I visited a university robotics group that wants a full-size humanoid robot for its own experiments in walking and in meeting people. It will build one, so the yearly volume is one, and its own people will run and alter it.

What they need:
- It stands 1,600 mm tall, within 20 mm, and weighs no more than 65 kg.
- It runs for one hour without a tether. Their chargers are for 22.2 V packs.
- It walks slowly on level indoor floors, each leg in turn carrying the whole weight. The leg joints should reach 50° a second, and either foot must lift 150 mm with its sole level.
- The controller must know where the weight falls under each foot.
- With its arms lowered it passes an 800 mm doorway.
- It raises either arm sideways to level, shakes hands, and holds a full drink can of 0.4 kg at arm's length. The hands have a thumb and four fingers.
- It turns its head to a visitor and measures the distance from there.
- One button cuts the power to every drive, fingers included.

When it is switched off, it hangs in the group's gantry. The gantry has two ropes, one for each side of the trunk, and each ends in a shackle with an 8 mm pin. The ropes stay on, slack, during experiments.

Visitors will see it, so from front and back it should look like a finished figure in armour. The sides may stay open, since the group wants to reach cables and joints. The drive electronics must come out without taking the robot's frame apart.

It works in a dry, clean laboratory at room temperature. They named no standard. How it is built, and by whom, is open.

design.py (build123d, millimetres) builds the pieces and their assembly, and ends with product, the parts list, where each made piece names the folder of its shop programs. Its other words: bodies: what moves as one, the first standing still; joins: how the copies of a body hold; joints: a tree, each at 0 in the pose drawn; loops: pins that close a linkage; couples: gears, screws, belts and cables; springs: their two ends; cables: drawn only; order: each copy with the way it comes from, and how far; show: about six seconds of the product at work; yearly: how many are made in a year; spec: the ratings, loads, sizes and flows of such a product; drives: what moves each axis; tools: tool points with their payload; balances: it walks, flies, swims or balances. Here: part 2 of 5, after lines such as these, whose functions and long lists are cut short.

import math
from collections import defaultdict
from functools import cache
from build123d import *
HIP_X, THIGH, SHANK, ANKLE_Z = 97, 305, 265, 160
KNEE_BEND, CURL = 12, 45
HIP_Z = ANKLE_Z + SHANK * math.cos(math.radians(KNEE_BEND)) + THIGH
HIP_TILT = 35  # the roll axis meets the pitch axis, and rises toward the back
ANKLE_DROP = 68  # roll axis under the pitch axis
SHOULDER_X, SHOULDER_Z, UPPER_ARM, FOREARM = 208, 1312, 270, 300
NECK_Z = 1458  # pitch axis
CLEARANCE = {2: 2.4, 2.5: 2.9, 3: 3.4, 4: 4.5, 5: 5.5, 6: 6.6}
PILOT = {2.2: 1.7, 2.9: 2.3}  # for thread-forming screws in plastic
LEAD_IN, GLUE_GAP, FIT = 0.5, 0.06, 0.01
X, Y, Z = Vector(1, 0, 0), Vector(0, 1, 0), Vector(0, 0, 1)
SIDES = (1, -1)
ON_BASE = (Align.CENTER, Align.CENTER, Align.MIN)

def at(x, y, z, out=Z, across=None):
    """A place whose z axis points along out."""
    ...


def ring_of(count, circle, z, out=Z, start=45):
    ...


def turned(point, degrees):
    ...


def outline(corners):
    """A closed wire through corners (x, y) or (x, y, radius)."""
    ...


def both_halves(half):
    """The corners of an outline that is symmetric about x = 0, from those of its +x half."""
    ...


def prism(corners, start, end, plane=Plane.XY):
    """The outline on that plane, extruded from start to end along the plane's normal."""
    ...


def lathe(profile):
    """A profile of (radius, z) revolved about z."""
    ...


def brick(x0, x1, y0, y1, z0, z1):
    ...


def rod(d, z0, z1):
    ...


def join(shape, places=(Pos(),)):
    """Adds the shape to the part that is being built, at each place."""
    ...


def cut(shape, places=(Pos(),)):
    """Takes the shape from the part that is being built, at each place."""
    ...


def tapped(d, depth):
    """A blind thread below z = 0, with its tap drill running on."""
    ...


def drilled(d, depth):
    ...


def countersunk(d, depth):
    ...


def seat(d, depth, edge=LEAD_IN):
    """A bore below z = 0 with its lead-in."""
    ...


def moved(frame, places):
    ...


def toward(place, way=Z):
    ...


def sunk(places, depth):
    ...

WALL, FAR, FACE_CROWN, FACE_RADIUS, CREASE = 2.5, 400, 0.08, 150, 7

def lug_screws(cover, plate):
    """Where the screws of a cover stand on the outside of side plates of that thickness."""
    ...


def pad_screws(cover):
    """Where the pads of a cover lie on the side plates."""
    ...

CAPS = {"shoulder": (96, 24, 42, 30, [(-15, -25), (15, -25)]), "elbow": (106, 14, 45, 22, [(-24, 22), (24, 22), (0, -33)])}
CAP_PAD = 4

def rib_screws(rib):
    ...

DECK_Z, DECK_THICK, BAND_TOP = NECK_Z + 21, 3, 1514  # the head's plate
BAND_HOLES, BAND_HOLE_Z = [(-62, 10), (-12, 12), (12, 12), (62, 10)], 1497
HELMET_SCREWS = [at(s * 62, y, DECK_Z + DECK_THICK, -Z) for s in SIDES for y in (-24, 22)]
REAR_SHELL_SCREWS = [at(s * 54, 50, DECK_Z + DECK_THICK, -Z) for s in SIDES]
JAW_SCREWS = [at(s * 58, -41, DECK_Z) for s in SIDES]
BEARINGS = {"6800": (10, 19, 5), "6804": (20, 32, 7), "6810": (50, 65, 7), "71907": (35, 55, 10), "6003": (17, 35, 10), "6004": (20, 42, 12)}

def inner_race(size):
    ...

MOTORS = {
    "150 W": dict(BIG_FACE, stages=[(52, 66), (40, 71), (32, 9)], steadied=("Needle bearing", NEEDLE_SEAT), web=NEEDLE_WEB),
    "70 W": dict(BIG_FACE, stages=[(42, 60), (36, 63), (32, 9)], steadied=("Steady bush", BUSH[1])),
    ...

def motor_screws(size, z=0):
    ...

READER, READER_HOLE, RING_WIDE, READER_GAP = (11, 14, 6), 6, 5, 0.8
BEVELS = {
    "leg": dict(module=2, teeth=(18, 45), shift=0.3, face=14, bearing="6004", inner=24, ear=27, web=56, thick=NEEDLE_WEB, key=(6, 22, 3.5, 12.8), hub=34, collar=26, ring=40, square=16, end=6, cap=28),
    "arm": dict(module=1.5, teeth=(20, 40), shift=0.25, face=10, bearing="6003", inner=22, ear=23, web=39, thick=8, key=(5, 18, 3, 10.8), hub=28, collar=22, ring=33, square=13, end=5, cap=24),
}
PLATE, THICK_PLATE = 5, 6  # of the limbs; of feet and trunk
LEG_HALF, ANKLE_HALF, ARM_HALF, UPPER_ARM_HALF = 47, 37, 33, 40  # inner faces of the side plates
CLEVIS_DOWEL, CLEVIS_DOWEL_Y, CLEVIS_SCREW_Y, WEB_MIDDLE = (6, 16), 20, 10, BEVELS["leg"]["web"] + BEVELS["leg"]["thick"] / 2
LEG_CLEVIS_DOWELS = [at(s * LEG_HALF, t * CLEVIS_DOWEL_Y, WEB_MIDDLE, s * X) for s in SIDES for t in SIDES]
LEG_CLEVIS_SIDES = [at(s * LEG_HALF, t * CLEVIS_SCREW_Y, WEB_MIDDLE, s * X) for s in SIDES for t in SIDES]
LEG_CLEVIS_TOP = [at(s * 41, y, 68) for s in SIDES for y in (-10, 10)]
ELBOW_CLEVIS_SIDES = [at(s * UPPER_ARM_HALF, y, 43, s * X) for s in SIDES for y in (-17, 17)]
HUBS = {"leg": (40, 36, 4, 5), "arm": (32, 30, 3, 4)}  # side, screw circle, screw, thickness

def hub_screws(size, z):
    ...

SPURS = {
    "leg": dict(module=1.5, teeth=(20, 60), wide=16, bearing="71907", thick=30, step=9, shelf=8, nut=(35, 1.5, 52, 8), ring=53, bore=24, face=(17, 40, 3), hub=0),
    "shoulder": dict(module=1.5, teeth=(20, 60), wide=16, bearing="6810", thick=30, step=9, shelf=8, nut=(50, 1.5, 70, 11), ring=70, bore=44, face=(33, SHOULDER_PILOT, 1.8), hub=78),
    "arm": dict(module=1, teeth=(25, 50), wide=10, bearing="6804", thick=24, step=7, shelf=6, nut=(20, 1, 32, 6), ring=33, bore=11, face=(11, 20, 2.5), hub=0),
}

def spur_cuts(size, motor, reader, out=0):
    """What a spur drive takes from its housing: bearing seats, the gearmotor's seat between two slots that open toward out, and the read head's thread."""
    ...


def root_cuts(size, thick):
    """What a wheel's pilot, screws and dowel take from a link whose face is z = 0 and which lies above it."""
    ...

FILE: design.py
# ---------------------------------------------------------------- direct drives of wrists and neck
# The gearmotor's face is z = 0; the block stands on it, and the spindle's flange above that.
BLOCK = (2 * ARM_HALF, 42, 14)
BLOCK_SEAT = BEARINGS["6800"][1] + 2 * FIT  # a sliding fit, so that no press force passes the balls; the bearings are tight on the spindle
FLANGE_D, FLANGE_LOW, FLANGE_TOP, FLANGE_PILOT, FLANGE_CIRCLE, FLANGE_SUNK = 40, 16.5, 23.5, 12, 32, 3.2
BLOCK_ENDS = [at(s * BLOCK[0] / 2, y, BLOCK[2] / 2, s * X) for s in SIDES for y in (-13, 13)]
BLOCK_FEET = [at(s * 26, 0, 0, -Z) for s in SIDES]
BLOCK_SIDE = [at(s * 16, BLOCK[1] / 2, BLOCK[2] / 2, Y) for s in SIDES]
SPINDLE_SCREW = at(-FLANGE_D / 2, 0, 20, -X)
SPINDLE = [(3, 4), (4.5, 4), (5 + FIT / 2, 4.5), (5 + FIT / 2, BLOCK[2]), (6.3, BLOCK[2]), (6.3, FLANGE_LOW), (FLANGE_D / 2, FLANGE_LOW), (FLANGE_D / 2, FLANGE_TOP),
           (FLANGE_PILOT / 2 - 0.015, FLANGE_TOP), (FLANGE_PILOT / 2 - 0.015, FLANGE_TOP + 1.5), (FLANGE_PILOT / 2 - LEAD_IN, FLANGE_TOP + 2), (3, FLANGE_TOP + 2)]
FLANGE_RING = (34, 41, 14.6, 17.8)  # the encoder ring's bore and outside, and where it begins and ends, short of the set screw
BLOCK_READER = Rot(0, 0, -14) * Pos(FLANGE_RING[1] / 2 + READER_GAP + READER_HOLE, 0, BLOCK[2])


def make_spindle_block():
    long, wide, thick = BLOCK
    with BuildPart() as block:
        Box(long, wide, thick, align=ON_BASE)
        cut(seat(BLOCK_SEAT, 2 * BEARINGS["6800"][2]), [at(0, 0, thick)])
        Hole(MOTORS["20 W"]["pilot"] / 2)
        cut(drilled(CLEARANCE[3], thick), motor_screws("20 W", thick))
        cut(drilled(4, thick), BLOCK_FEET)
        cut(tapped(4, 8), BLOCK_ENDS + BLOCK_SIDE)
        cut(tapped(3, 7), [BLOCK_READER])
    return block.part


def make_spindle():
    with BuildPart() as spindle:
        add(lathe(SPINDLE))
        cut([drilled(CLEARANCE[3], FLANGE_TOP - FLANGE_LOW), drilled(6, FLANGE_SUNK)], ring_of(4, FLANGE_CIRCLE, FLANGE_LOW, -Z))
        cut(drilled(4, FLANGE_D / 2), [SPINDLE_SCREW])
    return spindle.part


def make_flange_ring():
    """The encoder ring of a direct drive, stepped for the edge of the spindle's flange."""
    bore, outside, low, top = FLANGE_RING
    with BuildPart() as ring:
        add(rod(outside, low, top))
        cut([rod(bore, low, top), rod(FLANGE_D + GLUE_GAP, FLANGE_LOW, top)])
    return ring.part


def flange_cuts(hole):
    """What a spindle's flange takes from a link whose face is z = 0 and which lies below it."""
    return [seat(FLANGE_PILOT + 0.3, 2.5), *(p * hole for p in ring_of(4, FLANGE_CIRCLE, 0))]


def make_spindle_ring(size):
    """The encoder ring of a spur drive; its hub passes the lock nut's force to the inner ring."""
    g = SPURS[size]
    r, hub = BEARINGS[g["bearing"]][0] / 2 + 0.05, inner_race(g["bearing"]) / 2
    with BuildPart() as ring:
        add(lathe([(r, 0), (hub, 0), (hub, 1), (g["ring"] / 2, 1), (g["ring"] / 2, RING_WIDE), (r, RING_WIDE)]))
    return ring.part


# ---------------------------------------------------------------- side plates
def side_plate(corners, thick, screws=(), square=None, windows=(), threads=()):
    """A plate in the YZ plane, centred on x = 0. screws: (diameter, places on either side of the link); square: the cross shaft's, at the origin."""
    with BuildPart() as plate:
        with BuildSketch(Plane.YZ):
            add(Face(outline(corners)))
            for window in windows:
                add(Face(outline(window)), mode=Mode.SUBTRACT)
            if square:
                Rectangle(square, square, mode=Mode.SUBTRACT)
            for d, places in (*screws, *threads):
                with Locations(*sorted({(round(p.position.Y, 4), round(p.position.Z, 4)) for p in places})):
                    Circle(d / 2, mode=Mode.SUBTRACT)
        extrude(amount=thick / 2, both=True)
    return plate.part


def box_window(y0, y1, z0, z1, radius):
    return [(y0, z0, radius), (y1, z0, radius), (y1, z1, radius), (y0, z1, radius)]


# ---------------------------------------------------------------- pelvis and hips
REAR = Rot(0, 0, 180)  # turns a cover to the back of its link
YOKE_UNDER, YOKE_THICK, YOKE_HALF, YOKE_WAIST, YOKE_BACK = 143, 14, 36, 29, 133
PELVIS_Z = HIP_Z + YOKE_UNDER + YOKE_THICK + SPURS["leg"]["face"][0]
HIP_YAW = {s: at(s * HIP_X, 0, 0, -Z, Vector(-0.6 * s, -0.8, 0)) for s in SIDES}
WAIST_YAW = at(0, 0, SPURS["leg"]["thick"], Z, Y)
HIP_YAW_READER, WAIST_YAW_READER = 100, 90
IMU_AT = at(0, -48, 0, -Z)
IMU_SCREWS = [IMU_AT * Pos(s * 17, 0) for s in SIDES]


def make_pelvis():
    with BuildPart() as pelvis:
        add(prism(both_halves([(26, 84, 14), (30, 42, 10), (HIP_X + 34, 42, 30), (HIP_X + 34, -32, 24), (88, -44, 8), (84, -73, 12), (36, -73, 10), (30, -62, 8)]), 0, SPURS["leg"]["thick"]))
        for s in SIDES:
            cut(spur_cuts("leg", "70 W", s * HIP_YAW_READER, -s * math.degrees(math.atan2(0.6, 0.8))), [HIP_YAW[s]])
        cut(spur_cuts("leg", "30 W", WAIST_YAW_READER), [WAIST_YAW])
        cut([prism(box_window(s * 40, s * 63, -20, 35, 8), 0, SPURS["leg"]["thick"]) for s in SIDES])
        cut(tapped(3, 7), IMU_SCREWS)
    return pelvis.part


YOKE_TOP = at(0, 0, YOKE_UNDER + YOKE_THICK, -Z, Y)
HIP_SLANT = Rot(HIP_TILT, 0, 0)  # its y axis is the roll axis
YOKE_DROP, SEAT_AT = HIP_SLANT * at(0, YOKE_BACK, 0, Y, Z), HIP_SLANT * REAR
SEAT_SCREWS = [HIP_SLANT * at(s * x, YOKE_BACK + YOKE_THICK / 2, z, s * X) for s in SIDES for x, z in ((YOKE_HALF, 12), (YOKE_WAIST, 60))]


def make_hip_yoke():
    """A level limb under the yaw wheel, and a slanted one behind the roll wheel."""
    top, back, tilt = YOKE_UNDER + YOKE_THICK, YOKE_BACK + YOKE_THICK, math.radians(HIP_TILT)
    knee = lambda along, z, radius: ((along - z * math.sin(tilt)) / math.cos(tilt), z, radius)
    with BuildPart() as yoke:
        add(prism([(-YOKE_HALF, top), knee(back, top, 24), turned((back, -YOKE_HALF), HIP_TILT), turned((YOKE_BACK, -YOKE_HALF), HIP_TILT), knee(YOKE_BACK, YOKE_UNDER, 10),
                   (-YOKE_HALF, YOKE_UNDER)], -YOKE_HALF, YOKE_HALF, Plane.YZ))
        add(prism(both_halves([(YOKE_HALF, FAR), (YOKE_HALF, -YOKE_HALF, 24)]), -FAR, FAR), mode=Mode.INTERSECT)
        add(HIP_SLANT * prism(both_halves([(YOKE_HALF, FAR), (YOKE_HALF, -YOKE_HALF, 24)]), -FAR, FAR, Plane.XZ), mode=Mode.INTERSECT)
        cut(root_cuts("leg", YOKE_THICK), [YOKE_TOP, YOKE_DROP])
        cut(HIP_SLANT * prism(box_window(-13, 13, 42, 70, 10), -back, -YOKE_BACK, Plane.XZ))
        waist = [(YOKE_HALF + 4, FAR), (FAR, FAR), turned((FAR, 21), HIP_TILT), turned((YOKE_BACK - 20, 21), HIP_TILT), (YOKE_HALF + 4, YOKE_UNDER - 20)]
        cut([prism(waist, s * YOKE_WAIST, s * FAR, Plane.YZ) for s in SIDES])  # passes the waist's gearmotor as the hip turns out
        cut(tapped(3, 7), SEAT_SCREWS)
    return yoke.part


# The housing's cheeks reach forward under the dark plates, and its lips back beside the roll wheel.
HIP_ROLL = HIP_SLANT * at(0, YOKE_BACK - SPURS["leg"]["face"][0], 0, Y, Z)
CHEEK_THICK, CHEEK_END, CHEEK_STEP, CHEEK_HALF, LIP_END = 9, -76, -50, 32, 15
HIP_ROLL_SIDES = [at(x, s * LEG_HALF, CHEEK_END + 12, s * Y) for s in SIDES for x in (-22, 22)]
HIP_BOSS, HIP_BOSS_AT = (44, 12), {s: at(8, s * (LEG_HALF + PLATE), -9, s * Y) for s in SIDES}
HIP_ROLL_READER = 180


def lengthwise(half):
    """The corners of an outline that is symmetric about y = 0, from those of its +y half."""
    return [*half, *((c[0], -c[1], *c[2:]) for c in reversed(half))]


def make_hip_housing():
    wide, thick, inside = LEG_HALF + PLATE, SPURS["leg"]["thick"], LEG_HALF - CHEEK_THICK
    with BuildPart() as housing:
        add(prism(lengthwise([(87, 28, 24), (58, 31, 10), (CHEEK_HALF + 8, 38, 8), (CHEEK_HALF, wide), (-CHEEK_HALF, wide), (-CHEEK_HALF, 26, 8), (-39, 12)]), -thick, 0))
        for s in SIDES:
            add([brick(-CHEEK_HALF, CHEEK_HALF, s * inside, s * y, z, -thick) for y, z in ((LEG_HALF, CHEEK_END), (wide, CHEEK_STEP))])
            add(brick(-CHEEK_HALF, CHEEK_HALF, s * (LEG_HALF + 0.5), s * wide, 0, LIP_END))
        cut(spur_cuts("leg", "150 W", HIP_ROLL_READER))
        cut(drilled(6, CHEEK_THICK), HIP_ROLL_SIDES)
        cut(tapped(5, 11), HIP_BOSS_AT.values())
    return housing.part


HIP_BOSS_FLOOR = 7
HIP_BOSS_PROFILE = [(CLEARANCE[5] / 2, 0), (HIP_BOSS[0] / 2, 0), (HIP_BOSS[0] / 2, HIP_BOSS[1] - 2), (HIP_BOSS[0] / 2 - 2, HIP_BOSS[1]), (12.2, HIP_BOSS[1]), (12.2, HIP_BOSS_FLOOR),
                    (CLEARANCE[5] / 2, HIP_BOSS_FLOOR)]


def make_hip_boss():
    """The round buffer on the outer cheek, which keeps the leg's loom off the roll gear."""
    with BuildPart() as boss:
        add(lathe(HIP_BOSS_PROFILE))
    return boss.part


HIP_COVER = Rot(HIP_TILT - 90, 0, 0)


def hub_places(size, half, z=0):
    return [at(s * half, 0, z, s * X) * p for s in SIDES for p in hub_screws(size, 0)]


def make_hip_plate():
    """Drawn with the roll axis along y."""
    level, end = HIP_SLANT.inverse(), YOKE_BACK - SPURS["leg"]["face"][0] + CHEEK_STEP - 0.5
    corners = [(-36, 32.5, 8), (end, 32.5, 3), (end, -38, 5), (-22, -38, 10), (-36, -22, 10)]
    screws = [(CLEARANCE[6], moved(level * HIP_ROLL, HIP_ROLL_SIDES)), (CLEARANCE[3], moved(level * HIP_COVER, lug_screws("hip", PLATE)))]
    return side_plate(corners, PLATE, screws, BEVELS["leg"]["square"], threads=[(HUBS["leg"][2], hub_places("leg", 0))])


# ---------------------------------------------------------------- thigh and shank
THIGH_LEAN = 9  # the two gearmotors pass each other
HIP_PITCH = Rot(180 + THIGH_LEAN, 0, 0)
KNEE = Pos(0, 0, -THIGH) * Rot(THIGH_LEAN, 0, 0)
ANKLE_PITCH = Pos(0, 0, -SHANK)
TIE_FRONT, TIE_WALL, TIE_BACK, TIE_TOP, TIE_LOW, TIE_DIP = -53, 7, -24, -14, -54, 12
TIE_SCREWS = [at(s * LEG_HALF, -31, z, s * X) for s in SIDES for z in (-24, -46)]


def make_thigh_plate():
    corners = [(-52, -58, 3), (38, -50, 10), (54, -57, 3), (46, -243, 3), (-41, -259, 3)]
    screws = [(CLEARANCE[5], moved(HIP_PITCH, LEG_CLEVIS_SIDES) + moved(KNEE, LEG_CLEVIS_SIDES)), (CLEARANCE[3], lug_screws("thigh", 0) + moved(REAR, lug_screws("hamstring", 0))),
              (CLEVIS_DOWEL[0], moved(HIP_PITCH, LEG_CLEVIS_DOWELS) + moved(KNEE, LEG_CLEVIS_DOWELS)), (CLIP_HOLE, clip_holes("Thigh plate"))]
    return side_plate(corners, PLATE, screws)


def make_shank_plate():
    corners = box_window(-40, 40, -SHANK - 34, 30, 20)
    screws = [(CLEARANCE[5], moved(ANKLE_PITCH, LEG_CLEVIS_SIDES)), (CLEVIS_DOWEL[0], moved(ANKLE_PITCH, LEG_CLEVIS_DOWELS)), (CLEARANCE[4], TIE_SCREWS), (12, [ANKLE_PITCH]), (4, [rod_top(1)]),
              (CLEARANCE[3], lug_screws("shin", 0) + moved(REAR, lug_screws("calf", 0))), (CLIP_HOLE, clip_holes("Shank plate"))]
    return side_plate(corners, PLATE, screws, BEVELS["leg"]["square"])


def make_shank_tie():
    """The broad bridge under the knee."""
    inside = LEG_HALF - 9
    with BuildPart() as tie:
        add(prism(both_halves([(LEG_HALF, TIE_BACK), (LEG_HALF, TIE_FRONT, 8)]), TIE_LOW, TIE_TOP))
        cut(prism(both_halves([(inside, 0), (inside, TIE_FRONT + TIE_WALL, 6)]), TIE_LOW, TIE_TOP))
        cut(prism(both_halves([(inside, 0), (inside, TIE_TOP), (inside - 14, TIE_TOP - TIE_DIP, 14)]), 0, FAR, Plane.XZ))
        cut(drilled(4, LEG_HALF - inside), TIE_SCREWS)
    return tie.part


# ---------------------------------------------------------------- ankle, waist fork and foot
ROOT_BLOCK = (72, 2 * ANKLE_HALF, 14)
ROOT_BLOCK_SIDES = [at(x, s * ANKLE_HALF, ROOT_BLOCK[2] / 2, s * Y) for s in SIDES for x in (-27, 27)]
ANKLE_BLOCK = at(0, -49, -ANKLE_DROP, Y, -Z)
WAIST_RISE = 63
WAIST_BLOCK = at(0, 0, -WAIST_RISE, Z, Y)
WAIST_Z = PELVIS_Z + SPURS["leg"]["thick"] + SPURS["leg"]["face"][0] + WAIST_RISE


def make_root_block():
    with BuildPart() as block:
        Box(*ROOT_BLOCK, align=ON_BASE)
        cut(root_cuts("leg", ROOT_BLOCK[2]))
        cut(tapped(6, 13), ROOT_BLOCK_SIDES)
    return block.part


def make_ankle_plate():
    corners = [(-28, 28, 26), (28, 28, 26), (28, -118, 10), (-49, -118, 6), (-49, -33, 4), (-28, -14, 10)]
    return side_plate(corners, PLATE, [(CLEARANCE[6], moved(ANKLE_BLOCK, ROOT_BLOCK_SIDES)), (CLIP_HOLE, clip_holes("Ankle plate"))], BEVELS["leg"]["square"])


def make_waist_plate():
    corners = [(-26, 27, 24), (26, 27, 24), (36, -WAIST_RISE + 0.5, 2), (-36, -WAIST_RISE + 0.5, 2)]
    return side_plate(corners, PLATE, [(CLEARANCE[6], moved(WAIST_BLOCK, ROOT_BLOCK_SIDES))], BEVELS["leg"]["square"])


# The foot's origin lies on the roll axis, under the pitch axis.
SOLE_CLEAR, SOLE_WIDE, SOLE_IN, TOE, HEEL, RAIL_HALF = 3, 146, 14, -238, 50, 38
SOLE_TOP = SOLE_CLEAR + THICK_PLATE + ANKLE_DROP - ANKLE_Z
ANKLE_ROLL = at(0, ANKLE_BLOCK.position.Y - SPURS["leg"]["face"][0], 0, Y, -Z)
FOOT_BLOCK_SIDES = [at(x, s * RAIL_HALF, -15, s * Y) for s in SIDES for x in (34, 72)]
RAIL_FEET = [at(s * (RAIL_HALF + THICK_PLATE / 2), y, SOLE_TOP, -Z) for s in SIDES for y in (-190, -110, -50, 30)]
INSTEP_SCREWS = [at(s * (RAIL_HALF + THICK_PLATE), y, SOLE_TOP + 12, s * X) for s in SIDES for y in (-175, -125)]
INSTEP_AT = Pos(0, 0, SOLE_TOP) * Rot(-90, 0, 0)
LOAD_CELL, LOAD_BUTTON, FRONT_CELLS, REAR_CELLS = 20, (16, 1), TOE + 26, HEEL - 16
LOAD_LEDGE, LOAD_LEAD = 1.5, 8  # the floor of a cell's pocket, and the hole in it for the lead
PAD, PAD_HOLE, TREAD = 1.5, 22, SOLE_CLEAR - LOAD_BUTTON[1]  # only the treads on the cells' buttons reach the floor
FOOT_READER = 70


def make_foot_block():
    with BuildPart() as housing:
        add(prism(lengthwise([(-SOLE_TOP, RAIL_HALF), (-6, RAIL_HALF), (-33, 24, 20)]), -SPURS["leg"]["thick"], 0))
        cut(spur_cuts("leg", "70 W", FOOT_READER))
        cut(tapped(6, 10), FOOT_BLOCK_SIDES)
    return housing.part


def make_foot_rail():
    corners = [(-205, SOLE_TOP), (42, SOLE_TOP), (42, SOLE_TOP + 13, 3), (-52, SOLE_TOP + 15, 6), (-67, -26, 3), (-100, -26, 6), (-205, SOLE_TOP + 20, 4)]
    with BuildPart() as rail:
        add(side_plate(corners, THICK_PLATE, [(CLEARANCE[6], moved(ANKLE_ROLL, FOOT_BLOCK_SIDES))], threads=[(3, INSTEP_SCREWS), (4, [rod_foot(1)])]))
        cut(tapped(3, 7), [at(0, p.position.Y, SOLE_TOP, -Z) for p in RAIL_FEET if p.position.X > 0])
    return rail.part


def load_cells(side):
    return [Pos(s * (SOLE_WIDE / 2 - 15) - side * SOLE_IN if s != side else s * 24, y, SOLE_TOP - LOAD_LEDGE) for s in SIDES for y in (FRONT_CELLS, REAR_CELLS)]


def sole_outline(side):
    return box_window(-SOLE_WIDE / 2 - side * SOLE_IN, SOLE_WIDE / 2 - side * SOLE_IN, TOE, HEEL, 4)


def make_sole(side):
    with BuildPart() as sole:
        add(prism(sole_outline(side), SOLE_TOP - THICK_PLATE, SOLE_TOP))
        cut(countersunk(3, THICK_PLATE), sunk(RAIL_FEET, -THICK_PLATE))
        cut([drilled(LOAD_CELL + 0.2, THICK_PLATE - LOAD_LEDGE), rod(LOAD_LEAD, 0, LOAD_LEDGE)], load_cells(side))
        cut([prism(box_window(-28, 28, front, back, 8), SOLE_TOP - THICK_PLATE, SOLE_TOP) for front, back in ((-194, -106), (-56, 16))])
    return sole.part


def make_sole_pad():
    """Clear of cells and floor, it guards the sole when the foot tips onto an edge. The right foot's is turned over."""
    with BuildPart() as pad:
        add(prism(sole_outline(1), -PAD / 2, PAD / 2))
        cut(rod(PAD_HOLE, -FAR, FAR), load_cells(1))
    return pad.part


def make_cell_tread():
    with BuildPart() as tread:
        Cylinder(LOAD_BUTTON[0] / 2, TREAD, align=ON_BASE)
    return tread.part


def make_load_cell():
    """Its broad button stands proud of the sole, in a hole of the pad, and carries a rubber tread, so that the robot stands on its cells alone."""
    r, proud, deep = LOAD_BUTTON[0] / 2, LOAD_BUTTON[1], THICK_PLATE - LOAD_LEDGE
    with BuildPart() as cell:
        add(lathe([(0, 0), (LOAD_CELL / 2, 0), (LOAD_CELL / 2, 0.5 - deep), (r, 0.5 - deep), (r, -proud - deep), (0, -proud - deep)]))
    return cell.part


STUDS, BALL = (19, 28), 9  # how far the upper and the lower ball stand from their plates
SENSOR_TUBE, SENSOR_ROD = (10, 118), (4, 112)


def rod_top(side):
    return at(side * (LEG_HALF + PLATE), -17, 44 - SHANK, side * X)


def rod_foot(side):
    return at(side * (RAIL_HALF + THICK_PLATE), -92, SOLE_TOP + 30, side * X)


def make_ball_stud(reach):
    with BuildPart() as stud:
        add(lathe([(0, -5), (2, -5), (2, 0), (3.5, 0), (3.5, reach - 11), (2, reach - 9), (2, reach), (0, reach)]))
        join(Solid.make_sphere(BALL / 2), [Pos(0, 0, reach)])
    return stud.part


def make_sensor_half(d, long, bore=0):
    """Tube or rod of the ankle's sensor, from its ball eye at the origin along +z."""
    with BuildPart() as half:
        add([at(0, 0, 0, X) * rod(BALL + 5, -2, 2), rod(3.6, 0, 16), rod(d, 14, long)])
        cut(Solid.make_sphere(BALL / 2 + 0.04))
        if bore:
            cut(rod(bore, 16, long))
    return half.part


# ---------------------------------------------------------------- shoulder
TRUNK_HALF = 144  # inner faces of the trunk's side plates
SHOULDER_FACE = SHOULDER_X - BEVELS["arm"]["web"] - BEVELS["arm"]["thick"] - 2 - SPURS["shoulder"]["face"][0]
SHOULDER_PITCH = {s: at(s * SHOULDER_FACE, 0, SHOULDER_Z, s * X, -Z) for s in SIDES}
SHOULDER_TOP, SHOULDER_READER, SHOULDER_STAGGER = 40, -75, Rot(0, 0, 30)  # the two gearmotors pass each other
SHOULDER_POST, SHOULDER_POSTS = 14, [(15, 52.5), (15, -52.5), (72, 0)]
SHOULDER_LUGS = [at(x, y, TRUNK_HALF - SHOULDER_FACE) for x, y in SHOULDER_POSTS]
SHOULDER_TOP_SCREWS = [at(-SHOULDER_TOP, s * 30, -15, -X) for s in SIDES]

def make_shoulder_housing():
    with BuildPart() as housing:
        add(prism([(-SHOULDER_TOP, 40, 3), (-10, 40, 8), (6, 60, 8), (64, 60, 16), (80, 36, 10), (80, -8, 8), (44, -32, 20), (24, -60, 8), (6, -60, 8), (-10, -40, 8), (-SHOULDER_TOP, -40, 3)],
                  -SPURS["shoulder"]["thick"], 0))
        join(rod(SHOULDER_POST, SHOULDER_FACE - TRUNK_HALF, 0), SHOULDER_LUGS)
        cut(spur_cuts("shoulder", "70 W", SHOULDER_READER), [SHOULDER_STAGGER])
        cut(prism(box_window(38, 61, -19, 3, 8), -SPURS["shoulder"]["thick"], 0))
        cut(tapped(5, 11), SHOULDER_LUGS)
        cut(tapped(4, 8), SHOULDER_TOP_SCREWS)
    return housing.part


# The fork's plates and block have the roll axis along x.
FORK_BLOCK, FORK_LOW = (2 * ARM_HALF, 60, 10), 50
FORK_SCREWS = [at(s * ARM_HALF, y, FORK_BLOCK[2] / 2 - FORK_LOW, s * X) for s in SIDES for y in (-22, 22)]
GUARD_Z = FORK_BLOCK[2] / 2 - FORK_LOW
GUARD_SCREWS = [at(FORK_BLOCK[1] / 2, y, GUARD_Z, X) for y in (-14, 14)]
ACROSS = Rot(0, 0, 90)


def make_fork_plate():
    corners = [(-26, 26, 24), (26, 26, 24), (30, 0.5 - FORK_LOW, 2), (-30, 0.5 - FORK_LOW, 2)]
    return side_plate(corners, PLATE, [(CLEARANCE[4], FORK_SCREWS)], BEVELS["arm"]["square"], threads=[(3, [Pos(0, y, z) for y, z in CAPS["shoulder"][4]])])


def make_fork_block():
    with BuildPart() as block:
        Box(*FORK_BLOCK, align=ON_BASE)
        cut(root_cuts("arm", FORK_BLOCK[2]))
        cut(tapped(4, 8), moved(Pos(0, 0, FORK_LOW), FORK_SCREWS))
        cut(tapped(3, 6), [Pos(0, 0, FORK_LOW) * Rot(0, 0, s * 90) * p for s in SIDES for p in GUARD_SCREWS])
    return block.part


# ---------------------------------------------------------------- upper arm and forearm
ARM_PLATE = 4
TWIST = at(0, 0, -FORK_LOW - SPURS["arm"]["face"][0], Z, Y)
TWIST_SIDES = [at(x, s * UPPER_ARM_HALF, -12, s * Y) for s in SIDES for x in (-18, 14)]
TWIST_READER = 90
ELBOW = Pos(0, 0, -UPPER_ARM)


def make_twist_housing():
    with BuildPart() as housing:
        add(prism(lengthwise([(56, 22, 8), (26, UPPER_ARM_HALF), (-25, UPPER_ARM_HALF)]), -SPURS["arm"]["thick"], 0))
        cut(spur_cuts("arm", "40 W", TWIST_READER))
        cut(tapped(4, 9), TWIST_SIDES)
    return housing.part


def make_upper_arm_plate(outer):
    screws = [(CLEARANCE[4], moved(TWIST, TWIST_SIDES) + moved(ELBOW, ELBOW_CLEVIS_SIDES)), (3, pad_screws("biceps") + moved(REAR, pad_screws("triceps"))),
              (CLIP_HOLE, clip_holes("Outer arm plate" if outer else "Inner arm plate"))]
    top = [(44, -60, 4), (-36, -60, 4)]
    if outer:
        threads = [(3, [ELBOW * Pos(0, y, z) for y, z in CAPS["elbow"][4]])]
        return side_plate([*top, (-36, -UPPER_ARM - 40, 34), (44, -UPPER_ARM - 40, 40)], ARM_PLATE, [*screws, (28, [ELBOW])], threads=threads)
    return side_plate([*top, (-36, 35 - UPPER_ARM, 6), (44, 35 - UPPER_ARM, 6)], ARM_PLATE, screws, windows=[box_window(-21, 28, 58 - UPPER_ARM, -90, 8)])


WRIST_ROLL = 222  # from the elbow to the flange that turns the wrist
WRIST = at(0, 0, FLANGE_TOP - WRIST_ROLL, -Z)
# Five servos lie across the forearm, each a little further over, so that the tendons pass the spools below them.
DIGITS = ["thumb", "index", "middle", "ring", "little"]
SERVOS = [at(6 - 4 * k, -19, -52 - 15 * k, -Y) for k in range(len(DIGITS))]
SERVO_CASE, SERVO_TABS, SERVO_HOLES = (-17, 6, 6, 24), (-21.5, 10.5, -7, -5), [(-19.3, 0), (8.3, 0)]
SPOOL_CORE, SPOOL_GROOVE, SPOOL_TOP, SPLINE = 10, 5, 7, 4.8
TRAY_FRONT, TRAY_BACK, TRAY_TOP, TRAY_LOW, COMB = -12, -7, -42, -128, 6
TRAY_SCREWS = [at(s * ARM_HALF, -3, z, s * X) for s in SIDES for z in (-50, -123)]
HAND_BOARD_AT = at(0, 12, -85, Y, X)
HAND_BOARD, HAND_BOARD_HOLES = (44, 84, 1.6), [(x, y) for x in (-17, 17) for y in (-37.5, 37.5)]


def make_forearm_plate():
    screws = [(CLEARANCE[4], moved(WRIST, BLOCK_ENDS)), (CLEARANCE[3], lug_screws("forearm", 0) + TRAY_SCREWS), (CLIP_HOLE, clip_holes("Forearm plate"))]
    threads = [(3, hub_places("arm", 0) + moved(REAR, pad_screws("ulna")))]
    corners = [(-26, 26, 22), (26, 26, 22), (26, FLANGE_TOP - WRIST_ROLL - BLOCK[2], 4), (-26, FLANGE_TOP - WRIST_ROLL - BLOCK[2], 4)]
    return side_plate(corners, PLATE, screws, BEVELS["arm"]["square"], [box_window(-11, 9, -190, -136, 6), box_window(-12, 9, -116, -92, 6)], threads)


def tendon_line(k):
    """Where tendon k leaves its spool, as x and y in the forearm."""
    return SERVOS[k].position.X + SPOOL_CORE / 2 + 0.4, SERVOS[k].position.Y - SPOOL_GROOVE


def make_servo_tray():
    left, right, half, _ = SERVO_CASE
    with BuildPart() as tray:
        add(brick(-ARM_HALF, ARM_HALF, TRAY_FRONT, TRAY_BACK, TRAY_LOW, TRAY_TOP))
        add(brick(-12, 18, -29, TRAY_FRONT, TRAY_LOW, TRAY_LOW + COMB))
        join(brick(-6, 6, -5, 5, -9, 0), TRAY_SCREWS)
        join(rod(8, TRAY_BACK - HAND_BOARD_AT.position.Y, 0), [HAND_BOARD_AT * Pos(x, y) for x, y in HAND_BOARD_HOLES])
        cut(brick(left - 0.3, right + 0.3, -half - 0.3, half + 0.3, -26, 0), SERVOS)
        cut(rod(PILOT[2.2], -12, -7), [servo * Pos(*spot) for servo in SERVOS for spot in SERVO_HOLES])
        cut(rod(2.2, 0, COMB), [Pos(*tendon_line(k), TRAY_LOW) for k in range(len(DIGITS))])
        cut(drilled(PILOT[2.9], 9), TRAY_SCREWS + [HAND_BOARD_AT * Pos(x, y) for x, y in HAND_BOARD_HOLES])
    return tray.part


def make_servo(size, tabs, holes, hole, spline):
    """Its output stands on z = 0."""
    left, right, half, deep = size
    with BuildPart() as case:
        add([prism(box_window(left, right, -half, half, 2.5), -deep, 0), brick(*tabs[:2], -half, half, *tabs[2:])])
        cut(rod(hole, *tabs[2:]), [Pos(*spot) for spot in holes])
        cut(rod(spline + 0.1, -4.2, 0))
    return case.part


def make_servo_shaft(spline, screw):
    with BuildPart() as shaft:
        add(rod(spline, -4, 4))
        cut(rod(screw, -2, 4))
    return shaft.part


SPOOL = [((SPLINE - 0.15) / 2, 0.5), (7, 0.5), (7, SPOOL_GROOVE - 1), (SPOOL_CORE / 2, SPOOL_GROOVE - 1), (SPOOL_CORE / 2, SPOOL_GROOVE + 1), (7, SPOOL_GROOVE + 1), (7, SPOOL_TOP),
         (1.2, SPOOL_TOP), (1.2, 4), ((SPLINE - 0.15) / 2, 4)]


def make_spool():
    with BuildPart() as spool:
        add(lathe(SPOOL))
        cut(rod(1, SPOOL_GROOVE + 1, SPOOL_TOP), [Pos(0, SPOOL_CORE / 2 + 0.55)])  # the tendon's end is crimped behind this hole
    return spool.part


# ---------------------------------------------------------------- wrist
# The frame hangs from the roll flange, with the back of the hand toward +x. Its servo rocks a lever, and two rods tilt the hand as far.
FRAME_THICK, FRAME_HALF, FRAME_EYE, TILT_PIN = 8, 16, 7, (5, 20)
TILT_Z, LEVER_Z, ROD_Y = WRIST_ROLL - FOREARM, -26, 34
ROD_LONG, ROD_D, ROD_EYE, ROD_SLOT = LEVER_Z - TILT_Z, 4, (7, 3), (27, 3.4)  # an eye's diameter and width; where its slot begins, and how wide
ROD_PLAY = 0.1  # in one rod's eye, so that the two don't bind
# A standard servo: 40 x 20, its holes on 48 x 10, a 6 mm spline with an M3 thread
TILT_CASE, TILT_TABS, TILT_HOLES, TILT_SPLINE = (-30, 10, 10, 38), (-37, 17, -9, -6.5), [(x, y) for x in (-34, 14) for y in (-5, 5)], 6
TILT_SERVO = at(FRAME_THICK / 2 - TILT_TABS[2], 0, LEVER_Z, X, Z)
LEVER_BAR, LEVER_THICK = (1, 7), 12


def make_wrist_frame():
    left, right, half, _ = TILT_CASE
    tail = LEVER_Z + TILT_TABS[0] - 1
    with BuildPart() as frame:
        add(rod(FLANGE_D, -FRAME_THICK, 0))
        add(prism(both_halves([(FRAME_HALF + 3, -1), (FRAME_HALF + 3, -FRAME_THICK), (FRAME_HALF, -FRAME_THICK, 2.6), (FRAME_HALF, tail + 6, 6), (FRAME_EYE, tail - 4, 6), (FRAME_EYE, TILT_Z - FRAME_EYE, FRAME_EYE)]), -FRAME_THICK / 2, FRAME_THICK / 2, Plane.YZ))
        cut(prism(box_window(left - 0.3, right + 0.3, -half - 0.3, half + 0.3, 2.6), -FAR, 0), [TILT_SERVO])
        cut(drilled(3, FRAME_THICK), [TILT_SERVO * Pos(*spot, TILT_TABS[2]) for spot in TILT_HOLES])
        cut(rod(TILT_PIN[0] + 0.1, -FAR, FAR), [at(0, 0, TILT_Z, X)])
        cut(flange_cuts(drilled(3, FRAME_THICK)))
    return frame.part


def make_wrist_lever():
    """Drawn on the servo's output. Its ends reach round the frame, and are forked for the rods."""
    (low, top), (web, slot), middle, end = LEVER_BAR, ROD_SLOT, -TILT_SERVO.position.X, ROD_Y + 4.5
    back, inside = middle - DIGIT_WIDE / 2, web - 5
    half = [(inside, low, 3), (inside, back), (end, back), (end, middle - slot / 2), (web, middle - slot / 2, 1.6), (web, middle + slot / 2, 1.6), (end, middle + slot / 2), (end, middle + DIGIT_WIDE / 2),
            (web + 2, middle + DIGIT_WIDE / 2, 2), (web + 2, top, 5)]
    with BuildPart() as lever:
        add(prism(both_halves(half), -LEVER_THICK / 2, LEVER_THICK / 2, Plane.YZ))
        cut([rod(TILT_SPLINE - 0.1, low, 4), rod(CLEARANCE[3], low, top)])
        cut(rod(DIGIT_PIN - 0.1, back, top), [Pos(0, s * ROD_Y) for s in SIDES])
    return lever.part


def make_wrist_rod(play=0):
    """From its upper eye along -z; with play, its lower eye is that much longer each way."""
    (eye, wide), tang = ROD_EYE, 9
    with BuildPart() as link:
        add([rod(ROD_D, tang - ROD_LONG, -tang), brick(-wide / 2, wide / 2, -ROD_D / 2 + 0.2, ROD_D / 2 - 0.2, -ROD_LONG, tang - ROD_LONG), brick(-wide / 2, wide / 2, -ROD_D / 2 + 0.2, ROD_D / 2 - 0.2, -tang, 0)])
        eyes = [at(0, 0, z, X) for z in (0, -ROD_LONG)]
        join(rod(eye, -wide / 2, wide / 2), eyes)
        cut(rod(DIGIT_PIN + 0.1, -wide, wide), eyes)
        if play:
            with BuildSketch(Plane.YZ):
                with Locations((0, -ROD_LONG)):
                    SlotCenterToCenter(2 * play, DIGIT_PIN + 0.1, rotation=90)
            extrude(amount=wide, both=True, mode=Mode.SUBTRACT)
    return link.part


# ---------------------------------------------------------------- hand
# A digit's joint is the y axis; each link hangs along -z and closes toward -x. The back is +x. A finger has a forked segment, a middle link
# and a tip; the thumb has the last two. The tendon ends on the middle link, and a bar that crosses it closes the tip.
SEGMENT, MIDDLE, TIP_LONG, TIP_CURL = 30, 23, 24, 40
DIGIT_WIDE, DIGIT_HALF, TONGUE, SLOT, HUB, BLADE, KNUCKLE_WIDE = 12, 4.5, 6, 6.5, 3.6, 2.5, 16
HORN, HORN_THICK, SPRING_REACH, SPRING_D, TENDON_X, DIGIT_PIN = 8, 3.5, 23, 5, -4.5, 3
BAR_FROM, BAR_TO, BAR_EYE, BAR_THICK, BAR_PIN = turned((0, -6.5), 20), turned((0, 7.5), 100), 2.5, 1.5, (2, 4)  # its pins, as x and z from the two joints
BAR_ENDS = Rot(0, -CURL, 0) * Pos(BAR_FROM[0], 0, BAR_FROM[1]), Pos(0, 0, -MIDDLE) * Rot(0, TIP_CURL, 0) * Pos(BAR_TO[0], 0, BAR_TO[1])
BAR_LONG = (BAR_ENDS[1].position - BAR_ENDS[0].position).length
# The palm's origin is its tilt axis
PALM_HALF, PALM_THICK, FINGER_PITCH, KNUCKLES = 41, 6.5, 21, (-82, -91, -89, -74)
THUMB_AT, DOME_Z, DOME_R, DOME_HIGH = (0, -46, -30), -37, 46, 17
PALM_EDGE = [(-ROD_Y - 4.5, 5, 4), (-20, 5, 10), (0, 10, 16), (20, 5, 10), (ROD_Y + 4.5, 5, 4), (PALM_HALF + 2, -26, 40), (PALM_HALF - 1.5, -66), (20, -79), (-20, -81), (1.5 - PALM_HALF, -74), (-PALM_HALF, -26, 40)]
PALM_POCKET = [(-24, -13, 3), (-2, -13, 3), (6, -27, 6), (36, -32, 3), (36, -45, 2), (16, -60, 4), (-16, -62, 4), (-36, -53, 2), (-36, -42, 3), (-18, -40, 3), (-18, -24, 3)]


def digit_roots(side):
    """The joints at the palm, thumb first; the back of the hand faces side * x."""
    fingers = [Plane((0, (k - 1.5) * FINGER_PITCH, z), x_dir=side * X, z_dir=Z).location for k, z in enumerate(KNUCKLES)]
    return [Plane(THUMB_AT, x_dir=side * X, z_dir=Y).location, *fingers]


def across(corners, wide):
    """A digit's side view, extruded both ways."""
    return prism(corners, -wide / 2, wide / 2, Plane.XZ)


def pin_hole(d, x=0, z=0):
    return at(x, 0, z, Y) * rod(d, -KNUCKLE_WIDE / 2, KNUCKLE_WIDE / 2)


def spring_horn():
    """The blade on a link's hub, drilled for the spring's hook."""
    half = [(1.2, HUB - 0.25), (4.4, HORN_THICK / 2), (HORN + 2.5, HORN_THICK / 2, 1)]
    return Rot(0, -CURL, 0) * (across(lengthwise(half), BLADE) - pin_hole(1.5, HORN))


def bar_lug(pin):
    """The side view of the lug that carries a bar's pin."""
    reach, angle = math.hypot(*pin) + BAR_EYE, math.degrees(math.atan2(pin[1], pin[0]))
    return [(*turned(c[:2], angle), *c[2:]) for c in lengthwise([(0, DIGIT_HALF - 0.1), (reach, BAR_EYE - 0.3, BAR_EYE - 0.4)])]


def make_finger_segment():
    top, bridge, seat_z, waist = -PALM_THICK - 0.8, -11.5, SPRING_REACH - SEGMENT, 3
    with BuildPart() as segment:
        add(across([(-HUB, HUB, HUB), (HUB, HUB, HUB), (HUB, top), (-HUB, top)], TONGUE))
        add(across([(TENDON_X - 1.8, top, 0.5), (HUB, top), (waist, 8 - SEGMENT, 10), (DIGIT_HALF, 2 - SEGMENT, 4), (DIGIT_HALF, -SEGMENT - DIGIT_HALF, DIGIT_HALF), (-DIGIT_HALF, -SEGMENT - DIGIT_HALF, DIGIT_HALF),
                    (-DIGIT_HALF, 2 - SEGMENT, 4), (-waist, 8 - SEGMENT, 10), (-waist, bridge - 4, 4), (TENDON_X - 1.8, bridge, 1)], DIGIT_WIDE))
        join(across(bar_lug(BAR_FROM), DIGIT_WIDE), [Pos(0, 0, -SEGMENT)])
        cut(prism(box_window(-SLOT / 2, SLOT / 2, -FAR, bridge, 1.6), -FAR, FAR, Plane.YZ))
        add([spring_horn(), across([(3, seat_z - 2), (HUB + 0.4, seat_z, 1), (HORN + 2.5, seat_z), (HORN + 2.5, seat_z + HORN_THICK, 1), (HUB + 1, seat_z + HORN_THICK, 1), (3, seat_z + 6)], BLADE)])
        cut([pin_hole(DIGIT_PIN + 0.2), pin_hole(DIGIT_PIN + 0.1, 0, -SEGMENT), pin_hole(BAR_PIN[0] + 0.1, BAR_FROM[0], BAR_FROM[1] - SEGMENT), pin_hole(1.5, HORN, seat_z + HORN_THICK / 2)])
        cut(rod(1.5, bridge - 5, top), [Pos(TENDON_X, 0)])
    return segment.part


def make_middle_link():
    waist = 2.6
    with BuildPart() as link:
        add(across([(-HUB, HUB, HUB), (HUB, HUB, HUB), (HUB, -2, 4), (waist, -7, 10), (waist, 7 - MIDDLE, 10), (HUB, 2 - MIDDLE, 4), (HUB, -MIDDLE - HUB, HUB), (-HUB, -MIDDLE - HUB, HUB), (-HUB, 2 - MIDDLE, 4),
                    (-waist, 7 - MIDDLE, 10), (-waist, -11, 1.3), (TENDON_X - 1.8, -11, 0.5), (TENDON_X - 1.8, -7, 0.5), (-HUB, -7, 1.3)], TONGUE))
        add(spring_horn())
        cut([pin_hole(DIGIT_PIN + 0.2, 0, z) for z in (0, -MIDDLE)])
        cut(rod(1.5, -12, -6), [Pos(TENDON_X, 0)])  # the tendon ends in a crimp under this lug
    return link.part


def make_finger_tip():
    rows = [(-HUB - 0.8, DIGIT_HALF, DIGIT_WIDE / 2, 1), (-9, 5, 6.2, 3.6), (-16, 4, 4.8, 3.4), (-21, 2.5, 2.8, 2.2), (-TIP_LONG, 1, 1.1, 0.9)]
    with BuildPart() as tip:
        add([across([(-DIGIT_HALF, DIGIT_HALF, DIGIT_HALF), (DIGIT_HALF, DIGIT_HALF, DIGIT_HALF), (DIGIT_HALF, rows[0][0]), (-DIGIT_HALF, rows[0][0])], DIGIT_WIDE), across(bar_lug(BAR_TO), DIGIT_WIDE)])
        cut(brick(-FAR, FAR, -SLOT / 2, SLOT / 2, -FAR, FAR))
        add(Solid.make_loft([Pos(0, 0, z) * outline(box_window(-deep, deep, -wide, wide, r)) for z, deep, wide, r in rows]))
        cut([pin_hole(DIGIT_PIN + GLUE_GAP), pin_hole(BAR_PIN[0] + GLUE_GAP, *BAR_TO)])
    return tip.part


def make_finger_bar():
    """From its first pin along x."""
    half = [(-BAR_EYE, BAR_EYE, BAR_EYE), (1.2, BAR_EYE, 2), (4, 1.5, 2), (BAR_LONG - 4, 1.5, 2), (BAR_LONG - 1.2, BAR_EYE, 2), (BAR_LONG + BAR_EYE, BAR_EYE, BAR_EYE)]
    with BuildPart() as bar:
        add(prism(lengthwise(half), 0, BAR_THICK))
        cut(rod(BAR_PIN[0] + 0.2, 0, BAR_THICK), [Pos(x, 0) for x in (0, BAR_LONG)])
    return bar.part


def make_bar_pin():
    d, long = BAR_PIN
    with BuildPart() as pin:
        add(lathe([(0, -long), (d / 2, -long), (d / 2, 0), (0.9 * d, 0), (0.6 * d, 0.5 * d), (0, 0.5 * d)]))
    return pin.part


def digit_room(root):
    """What a digit takes from the palm: room for hub and horn, a tunnel under the dome for its spring, a window to hook it, and the tendon's way."""
    slope = toward(root)
    covered = next((z for z in range(8, SPRING_REACH) if (root * Pos(0, 0, z)).position.sub(Vector(0, 0, DOME_Z)).length < DOME_R - (10 if slope.Z else 8)), SPRING_REACH)
    room = [(-14, -12), (30, -12), (30, covered), (HORN + 3.5, covered), (HORN + 3.5, SPRING_REACH), (HORN - 3.5, SPRING_REACH), (HORN - 3.5, 10), (0, HUB + 1), (-14, HUB + 1)]
    hook = SPRING_REACH + HORN_THICK - 1
    cuts = [across(room if covered < SPRING_REACH else room[:3] + room[5:], SLOT), brick(-PALM_THICK - 1, HORN + 2, -2.5, 2.5, hook, hook + 4), Pos(HORN, 0) * rod(1.5, SPRING_REACH, hook),
            Pos(TENDON_X, 0) * rod(1.8, 0, hook + 1), pin_hole(DIGIT_PIN + GLUE_GAP)]
    return [root * shape for shape in cuts]


def make_palm(side):
    roots, (web, slot) = digit_roots(side), ROD_SLOT
    lug = [(-PALM_THICK, 20), (-PALM_THICK, -PALM_THICK, PALM_THICK), (PALM_THICK, -PALM_THICK, PALM_THICK), (PALM_THICK, 20)]
    with BuildPart() as dome:
        with BuildSketch(Plane.XZ):
            Ellipse(DOME_R, DOME_HIGH)
            Rectangle(DOME_R, DOME_HIGH, align=Align.MIN, mode=Mode.INTERSECT)
        revolve(axis=Axis.Z)
    with BuildPart() as palm:
        add(prism(PALM_EDGE, -PALM_THICK, PALM_THICK, Plane.YZ))
        add(at(side * (PALM_THICK - 0.5), 0, DOME_Z, side * X) * dome.part & prism(PALM_EDGE, -FAR, FAR, Plane.YZ))
        join(rod(16, -TILT_PIN[1] / 2 + 1, 0), [at(0, 0, 0, side * X)])
        join(across(lug, KNUCKLE_WIDE), roots[1:])
        join([across(lug, DIGIT_WIDE), across(bar_lug(BAR_FROM), DIGIT_WIDE)], roots[:1])
        cut([shape for root in roots for shape in digit_room(root)])
        cut(pin_hole(BAR_PIN[0] + GLUE_GAP, *BAR_FROM), roots[:1])
        cut(prism(PALM_POCKET, -side * (PALM_THICK + 1), -side * 0.5, Plane.YZ))
        cut(prism(both_halves([(FRAME_HALF + 6, 14), (FRAME_EYE + 3, -FRAME_EYE - 1, 4)]), -FRAME_THICK / 2 - 0.2, FRAME_THICK / 2 + 0.2, Plane.YZ))
        cut([brick(-slot / 2, slot / 2, s * web, s * FAR, -5, FAR) for s in SIDES])
        cut(rod(TILT_PIN[0] + GLUE_GAP, -FAR, TILT_PIN[1] / 2 + 1), [at(0, 0, 0, side * X)])
        cut(rod(DIGIT_PIN + GLUE_GAP, -FAR, FAR), [at(0, s * ROD_Y, 0, X) for s in SIDES])
    return palm.part


def make_palm_pad():
    """A crescent round the ball of the thumb; it closes the tendons' pocket."""
    edge = [(-36, -40, 2), (-36, -66, 4), (-16, -74, 8), (18, -72, 8), (38, -60, 6), (38, -16, 8), (8, -14, 5), (-4, -38, 22)]
    with BuildPart() as pad:
        add(prism(edge, -0.75, 0.75, Plane.YZ))
    return pad.part


SPRING_LONG = SPRING_REACH - HORN_THICK / 2
SPRING_WIRE = 0.5


def make_finger_spring():
    with BuildPart() as spring:
        add(rod(SPRING_D, 0, SPRING_LONG))
        Hole(SPRING_D / 2 - SPRING_WIRE)
    return spring.part


# ---------------------------------------------------------------- trunk, in the product's own heights
FLOOR_Z, FLOOR_THICK = WAIST_Z + BEVELS["leg"]["web"] + BEVELS["leg"]["thick"], 10
TRUNK_FRONT, TRUNK_BACK, TRUNK_LOW, BACK_THICK, BACK_LOW = -60, 85, 887, 3, 960
ROOF_Z, ROOF_THICK, ROOF_HALF = SHOULDER_Z + SHOULDER_TOP, 6, 122
FLOOR_SIDES = [at(s * TRUNK_HALF, y, FLOOR_Z + FLOOR_THICK / 2, s * X) for s in SIDES for y in (-52, 46, 74)]
BACK_SCREWS = [at(s * (TRUNK_HALF + THICK_PLATE / 2), TRUNK_BACK, z, Y) for s in SIDES for z in (975, 1090, 1200, 1305)]
BATTERY, BATTERY_SUNK, SHOE = (90, 80, 124), 4, 2
BATTERY_AT = {s: Plane((s * 94, -4, FLOOR_Z + FLOOR_THICK - BATTERY_SUNK + SHOE), x_dir=s * X).location for s in SIDES}
BATTERY_WINDOW = box_window(-36, 32, -24, 24, 8)
BATTERY_CAP_SCREWS = [at(TRUNK_HALF - 94, y, BATTERY[2] + 5, X) for y in (-22, 22)]
LIFTING_HOLE, LIFTING_AT = 10, Pos(0, 60, 1328)  # takes the shackle of the gantry's rope
TRUNK_POCKETS, TRUNK_POCKET_DEEP = [box_window(-44, 70, 1092, 1200, 10), box_window(-36, 70, 984, 1042, 10)], 4  # on the inside


def make_trunk_plate(side):
    corners = [(-45, TRUNK_LOW, 6), (TRUNK_BACK, TRUNK_LOW + 8, 6), (TRUNK_BACK, 1330, 10), (40, ROOF_Z + 6, 30), (-48, ROOF_Z + 6, 30), (TRUNK_FRONT, 1290, 20), (TRUNK_FRONT, 1030, 20), (-45, 1000, 20)]
    screws = [(LIFTING_HOLE, [LIFTING_AT]), (CLIP_HOLE, clip_holes("trunk plate")), (CLEARANCE[5], FLOOR_SIDES + moved(SHOULDER_PITCH[1], SHOULDER_LUGS)), (SPURS["shoulder"]["hub"] + 2, [SHOULDER_PITCH[1]]),
              (CLEARANCE[3], rib_screws("upper") + rib_screws("lower") + moved(BATTERY_AT[1], BATTERY_CAP_SCREWS))]
    windows = [box_window(-28, 56, 1058, 1070, 4), [(-26, 918, 5), (-22, 904, 5), (70, 962, 5), (62, 974, 5)]]
    with BuildPart() as plate:
        add(side_plate(corners, THICK_PLATE, screws, windows=windows))
        cut([prism(pocket, side * (TRUNK_POCKET_DEEP - THICK_PLATE / 2), -side * THICK_PLATE, Plane.YZ) for pocket in TRUNK_POCKETS])
        cut(tapped(3, 8), [at(0, TRUNK_BACK, p.position.Z, Y) for p in BACK_SCREWS if p.position.X > 0])
    return plate.part


def battery_outline(play):
    return box_window(-BATTERY[0] / 2 - play, BATTERY[0] / 2 + play, -BATTERY[1] / 2 - play, BATTERY[1] / 2 + play, 6 + play)


def make_floor():
    top = FLOOR_Z + FLOOR_THICK
    with BuildPart() as floor:
        add(brick(-TRUNK_HALF, TRUNK_HALF, TRUNK_FRONT + 2, TRUNK_BACK - 0.5, FLOOR_Z, top))
        cut(rod(MOTORS["150 W"]["stages"][0][0] + 0.4, FLOOR_Z, top))
        cut([prism(box_window(s * 18, s * 126, 45, 76, 8), FLOOR_Z, top) for s in SIDES])
        cut([prism(battery_outline(SHOE + 0.6), -SHOE, BATTERY_SUNK), prism(BATTERY_WINDOW, -FLOOR_THICK, 0)], BATTERY_AT.values())
        cut(countersunk(5, FLOOR_THICK), moved(Pos(0, 0, WAIST_Z + FLOOR_THICK), LEG_CLEVIS_TOP))
        cut(tapped(5, 11), FLOOR_SIDES)
    return floor.part


def make_battery():
    with BuildPart() as pack:
        add(prism(battery_outline(0), 0, BATTERY[2]))
    return pack.part


def make_battery_shoe():
    """Keeps the pack off the metal of the floor."""
    with BuildPart() as shoe:
        add(prism(battery_outline(SHOE + 0.3), -SHOE, 8))
        cut([prism(battery_outline(0.3), 0, 8), prism(BATTERY_WINDOW, -SHOE, 0)])
    return shoe.part


def make_battery_cap():
    with BuildPart() as cap:
        add(prism(box_window(-BATTERY[0] / 2 - 3, TRUNK_HALF - 94, -BATTERY[1] / 2 - 3, BATTERY[1] / 2 + 3, 3), BATTERY[2] - 6, BATTERY[2] + 10))
        cut(prism(battery_outline(0.2), 0, BATTERY[2]))
        cut(prism(box_window(-36, 34, -24, 24, 6), 0, FAR))
        cut(drilled(PILOT[2.9], 10), BATTERY_CAP_SCREWS)
    return cap.part


NECK_YAW = Pos(0, 0, ROOF_Z + ROOF_THICK)
COLLAR_SCREWS = [NECK_YAW * Pos(s * 62, 0) for s in SIDES]


def make_roof():
    with BuildPart() as roof:
        add(prism(box_window(-ROOF_HALF, ROOF_HALF, -50, 44, 8), 0, ROOF_THICK))
        Hole(MOTORS["20 W"]["stages"][0][0] / 2 + 0.5)
        for d, places in ((CLEARANCE[4], BLOCK_FEET + [SHOULDER_PITCH[s] * p for s in SIDES for p in SHOULDER_TOP_SCREWS]), (3, COLLAR_SCREWS)):
            cut(rod(d, 0, ROOF_THICK), [Pos(p.position.X, p.position.Y) for p in places])
    return roof.part


def make_collar():
    rows = [(0, 84, 46, 42), (12, 80, 40, 40), (22, 66, 33, 34)]
    with BuildPart() as collar:
        add(Solid.make_loft([Pos(0, 0, z) * outline(box_window(-half, half, -front, back, 22)) for z, half, front, back in rows], True))
        cut([prism(box_window(-52, 52, -28, 28, 10), 0, FAR), brick(-8, 8, 0, FAR, 12, FAR)])  # the notch lets a key reach the spindle's set screw
        cut([rod(CLEARANCE[3], 0, FAR), rod(6.5, CAP_PAD, FAR)], moved(NECK_YAW.inverse(), COLLAR_SCREWS))
    return collar.part


NECK_BASE, NECK_HALF, NECK_THICK = ROOF_Z + ROOF_THICK + FLANGE_TOP - NECK_Z, 47, 8
NECK_POST, NECK_BAR = (6, 12), -36  # a post's width and depth; the top of the bar that joins the two
NECK_PITCH = at(NECK_HALF - NECK_THICK - FLANGE_TOP, 0, 0, X)


def make_neck_fork():
    """Two thin posts on a foot; the bar across them carries the pitch spindle's ear inside the head."""
    inside, half, foot, post = NECK_HALF - NECK_THICK, FLANGE_D / 2, NECK_BASE + NECK_THICK, NECK_POST[1] / 2
    with BuildPart() as fork:
        add(prism([(-NECK_HALF, NECK_BAR, 3), (-NECK_HALF, NECK_BASE, 3), (NECK_HALF, NECK_BASE, 3), (NECK_HALF, half), (inside, half), (inside, NECK_BAR, 5.5)], -half, half, Plane.XZ))
        cut(prism(box_window(NECK_POST[0] - NECK_HALF, NECK_HALF - NECK_POST[0], foot, NECK_BAR - NECK_POST[0], 5.5), -half, half, Plane.XZ))
        add(prism(both_halves([(half, half, half), (half, -12, 12), (post, -28, 6), (post, foot, 5.5), (half, foot), (half, NECK_BASE)]), -FAR, FAR, Plane.YZ), mode=Mode.INTERSECT)
        cut([drilled(FLANGE_PILOT, NECK_THICK), *(p * drilled(3, NECK_THICK) for p in ring_of(4, FLANGE_CIRCLE, 0))], [at(0, 0, NECK_BASE, -Z), at(inside, 0, 0, -X)])
    return fork.part


CAMERA, CAMERA_AT = (140, 30, 28), Pos(0, -65, DECK_Z + DECK_THICK)
CAMERA_SCREWS = [CAMERA_AT * at(s * 30, 0, 0, -Z) for s in SIDES]
SPEAKER, SPEAKER_AT = (40, 14), Pos(-14, 38, DECK_Z + DECK_THICK)


def make_head_plate():
    with BuildPart() as plate:
        add(prism(both_halves([(69, 58, 10), (69, -56, 6), (50, -76, 6)]), DECK_Z, DECK_Z + DECK_THICK))
        for d, places in ((CLEARANCE[3], HELMET_SCREWS + REAR_SHELL_SCREWS + JAW_SCREWS + CAMERA_SCREWS), (CLEARANCE[4], moved(NECK_PITCH, BLOCK_SIDE)), (SPEAKER[0] - 8, [SPEAKER_AT]),
                          (CLIP_HOLE, clip_holes("Head plate"))):
            cut(rod(d, DECK_Z, DECK_Z + DECK_THICK), [Pos(p.position.X, p.position.Y) for p in places])
    return plate.part


def make_camera():
    with BuildPart() as camera:
        Box(*CAMERA, align=ON_BASE)
        add([at(x, -CAMERA[1] / 2, BAND_HOLE_Z - DECK_Z - DECK_THICK, -Y) * rod(d - 2, 0, 1.5) for x, d in BAND_HOLES])
        cut(drilled(3, 7), moved(CAMERA_AT.inverse(), CAMERA_SCREWS))
    return camera.part


def make_speaker():
    d, high = SPEAKER
    with BuildPart() as speaker:
        add(lathe([(0, 5), (d / 2 - 4, 0), (d / 2, 0), (d / 2, 3), (11, 8), (11, high), (0, high)]))
    return speaker.part


# ---------------------------------------------------------------- equipment on the back
BAY = TRUNK_BACK + BACK_THICK
DRIVER = (76, 90, 1.6)
RAIL, RAIL_GROOVE, RAIL_STOP, SLOT_PITCH, SLOTS = (226, 80, 14), 3, 3.7, 30, 7
RAIL_Z = [968 + k * (DRIVER[1] + RAIL[2] - 2 * RAIL_GROOVE + 0.4) for k in range(3)]
SLOT_X = [(k - SLOTS // 2) * SLOT_PITCH - 8 for k in range(SLOTS)]
RAIL_AT = [Pos(0, BAY, z) for z in RAIL_Z]
RAIL_FRONT = [at(s * 68, 0, 0, -Y) for s in SIDES]
RAIL_REAR = [at(s * 107, RAIL[1], 0, Y) for s in SIDES]
RAIL_ENDS = [at(s * RAIL[0] / 2, y, 0, s * X) for s in SIDES for y in (32, 60)]
GATE_THICK, STANDOFF, COMPUTER = 4, 25, (190, 210, 1.6)
COMPUTER_AT = at(0, BAY + RAIL[1] + GATE_THICK + STANDOFF, RAIL_Z[1], Y, X)  # an open board behind the rack
COMPUTER_HOLES = [(x, s * (RAIL_Z[1] - RAIL_Z[0])) for x in (-85, 85) for s in SIDES]
TUB, TUB_SHEET, TUB_BEND = (108, 196, 898, 956), 2, 2  # front, rear, bottom, rim
TUB_FLOOR = TUB[2] + TUB_SHEET
# Boxes that are bought: size, place and half the distance between their two M4 threads
UNITS = {"Balance controller": ((180, 84, 58), at(0, BAY, 1216, Y, X), 70),
         "Converter": ((58, 68, 36), Pos(-76, 152, TUB_FLOOR), 20), "Contactor": ((56, 42, 48), Pos(74, 134, TUB_FLOOR), 20), "Fuse block": ((84, 26, 34), Pos(0, 126, TUB_FLOOR), 32)}
SWITCH_HOLE = 22.4
SWITCHES = {"Stop button": at(-20, TUB[1], 926, Y), "Isolator": at(24, TUB[1], 926, Y), "Charge socket": at(62, TUB[1], 926, Y)}
RACK_WINDOW, LINER = (114, RAIL_Z[1] - RAIL_Z[0] - 32), 1.6
RACK_WINDOWS = [at(s * 71, BAY, (low + high) / 2, Y) for s in SIDES for low, high in zip(RAIL_Z, RAIL_Z[1:])]

def driver_place(row, slot):
    return Plane((SLOT_X[slot] - DRIVER[2] / 2, BAY + RAIL_STOP + DRIVER[0] / 2 + 0.15, (RAIL_Z[row] + RAIL_Z[row + 1]) / 2 - 0.2), x_dir=Y, z_dir=X).location


def unit_screws(unit):
    return [UNITS[unit][1] * at(s * UNITS[unit][2], 0, 0, -Z) for s in SIDES]


def make_unit(unit):
    (long, wide, high), place, _ = UNITS[unit]
    with BuildPart() as box:
        add(prism(box_window(-long / 2, long / 2, -wide / 2, wide / 2, 3), 0, high))
        cut(drilled(4, 8), moved(place.inverse(), unit_screws(unit)))
        if unit == "Converter":
            cut(brick(-1.5, 1.5, -wide, wide, high - 6, high), [Pos(8 * k, 0) for k in range(2 - long // 16, long // 16 - 1)])  # cooling fins
    return box.part


def make_computer():
    """The board with its heat sink, its memory and the row of sockets along its upper edge."""
    wide, high, thick = COMPUTER
    with BuildPart() as board:
        add(prism(box_window(-wide / 2, wide / 2, -high / 2, high / 2, 3), 0, thick))
        add([brick(-50, 40, -45, 35, 0, 17), brick(58, 66, -66, 66, 0, 12), brick(-72, 72, -high / 2, 16 - high / 2, 0, 14), brick(-70, 20, 62, 70, 0, 12)])
        cut(brick(-2.5, 2.5, -45, 35, 6, 17), [Pos(x, 0) for x in range(-40, 40, 10)])
        cut(rod(CLEARANCE[3], 0, thick), [Pos(*spot) for spot in COMPUTER_HOLES])
    return board.part
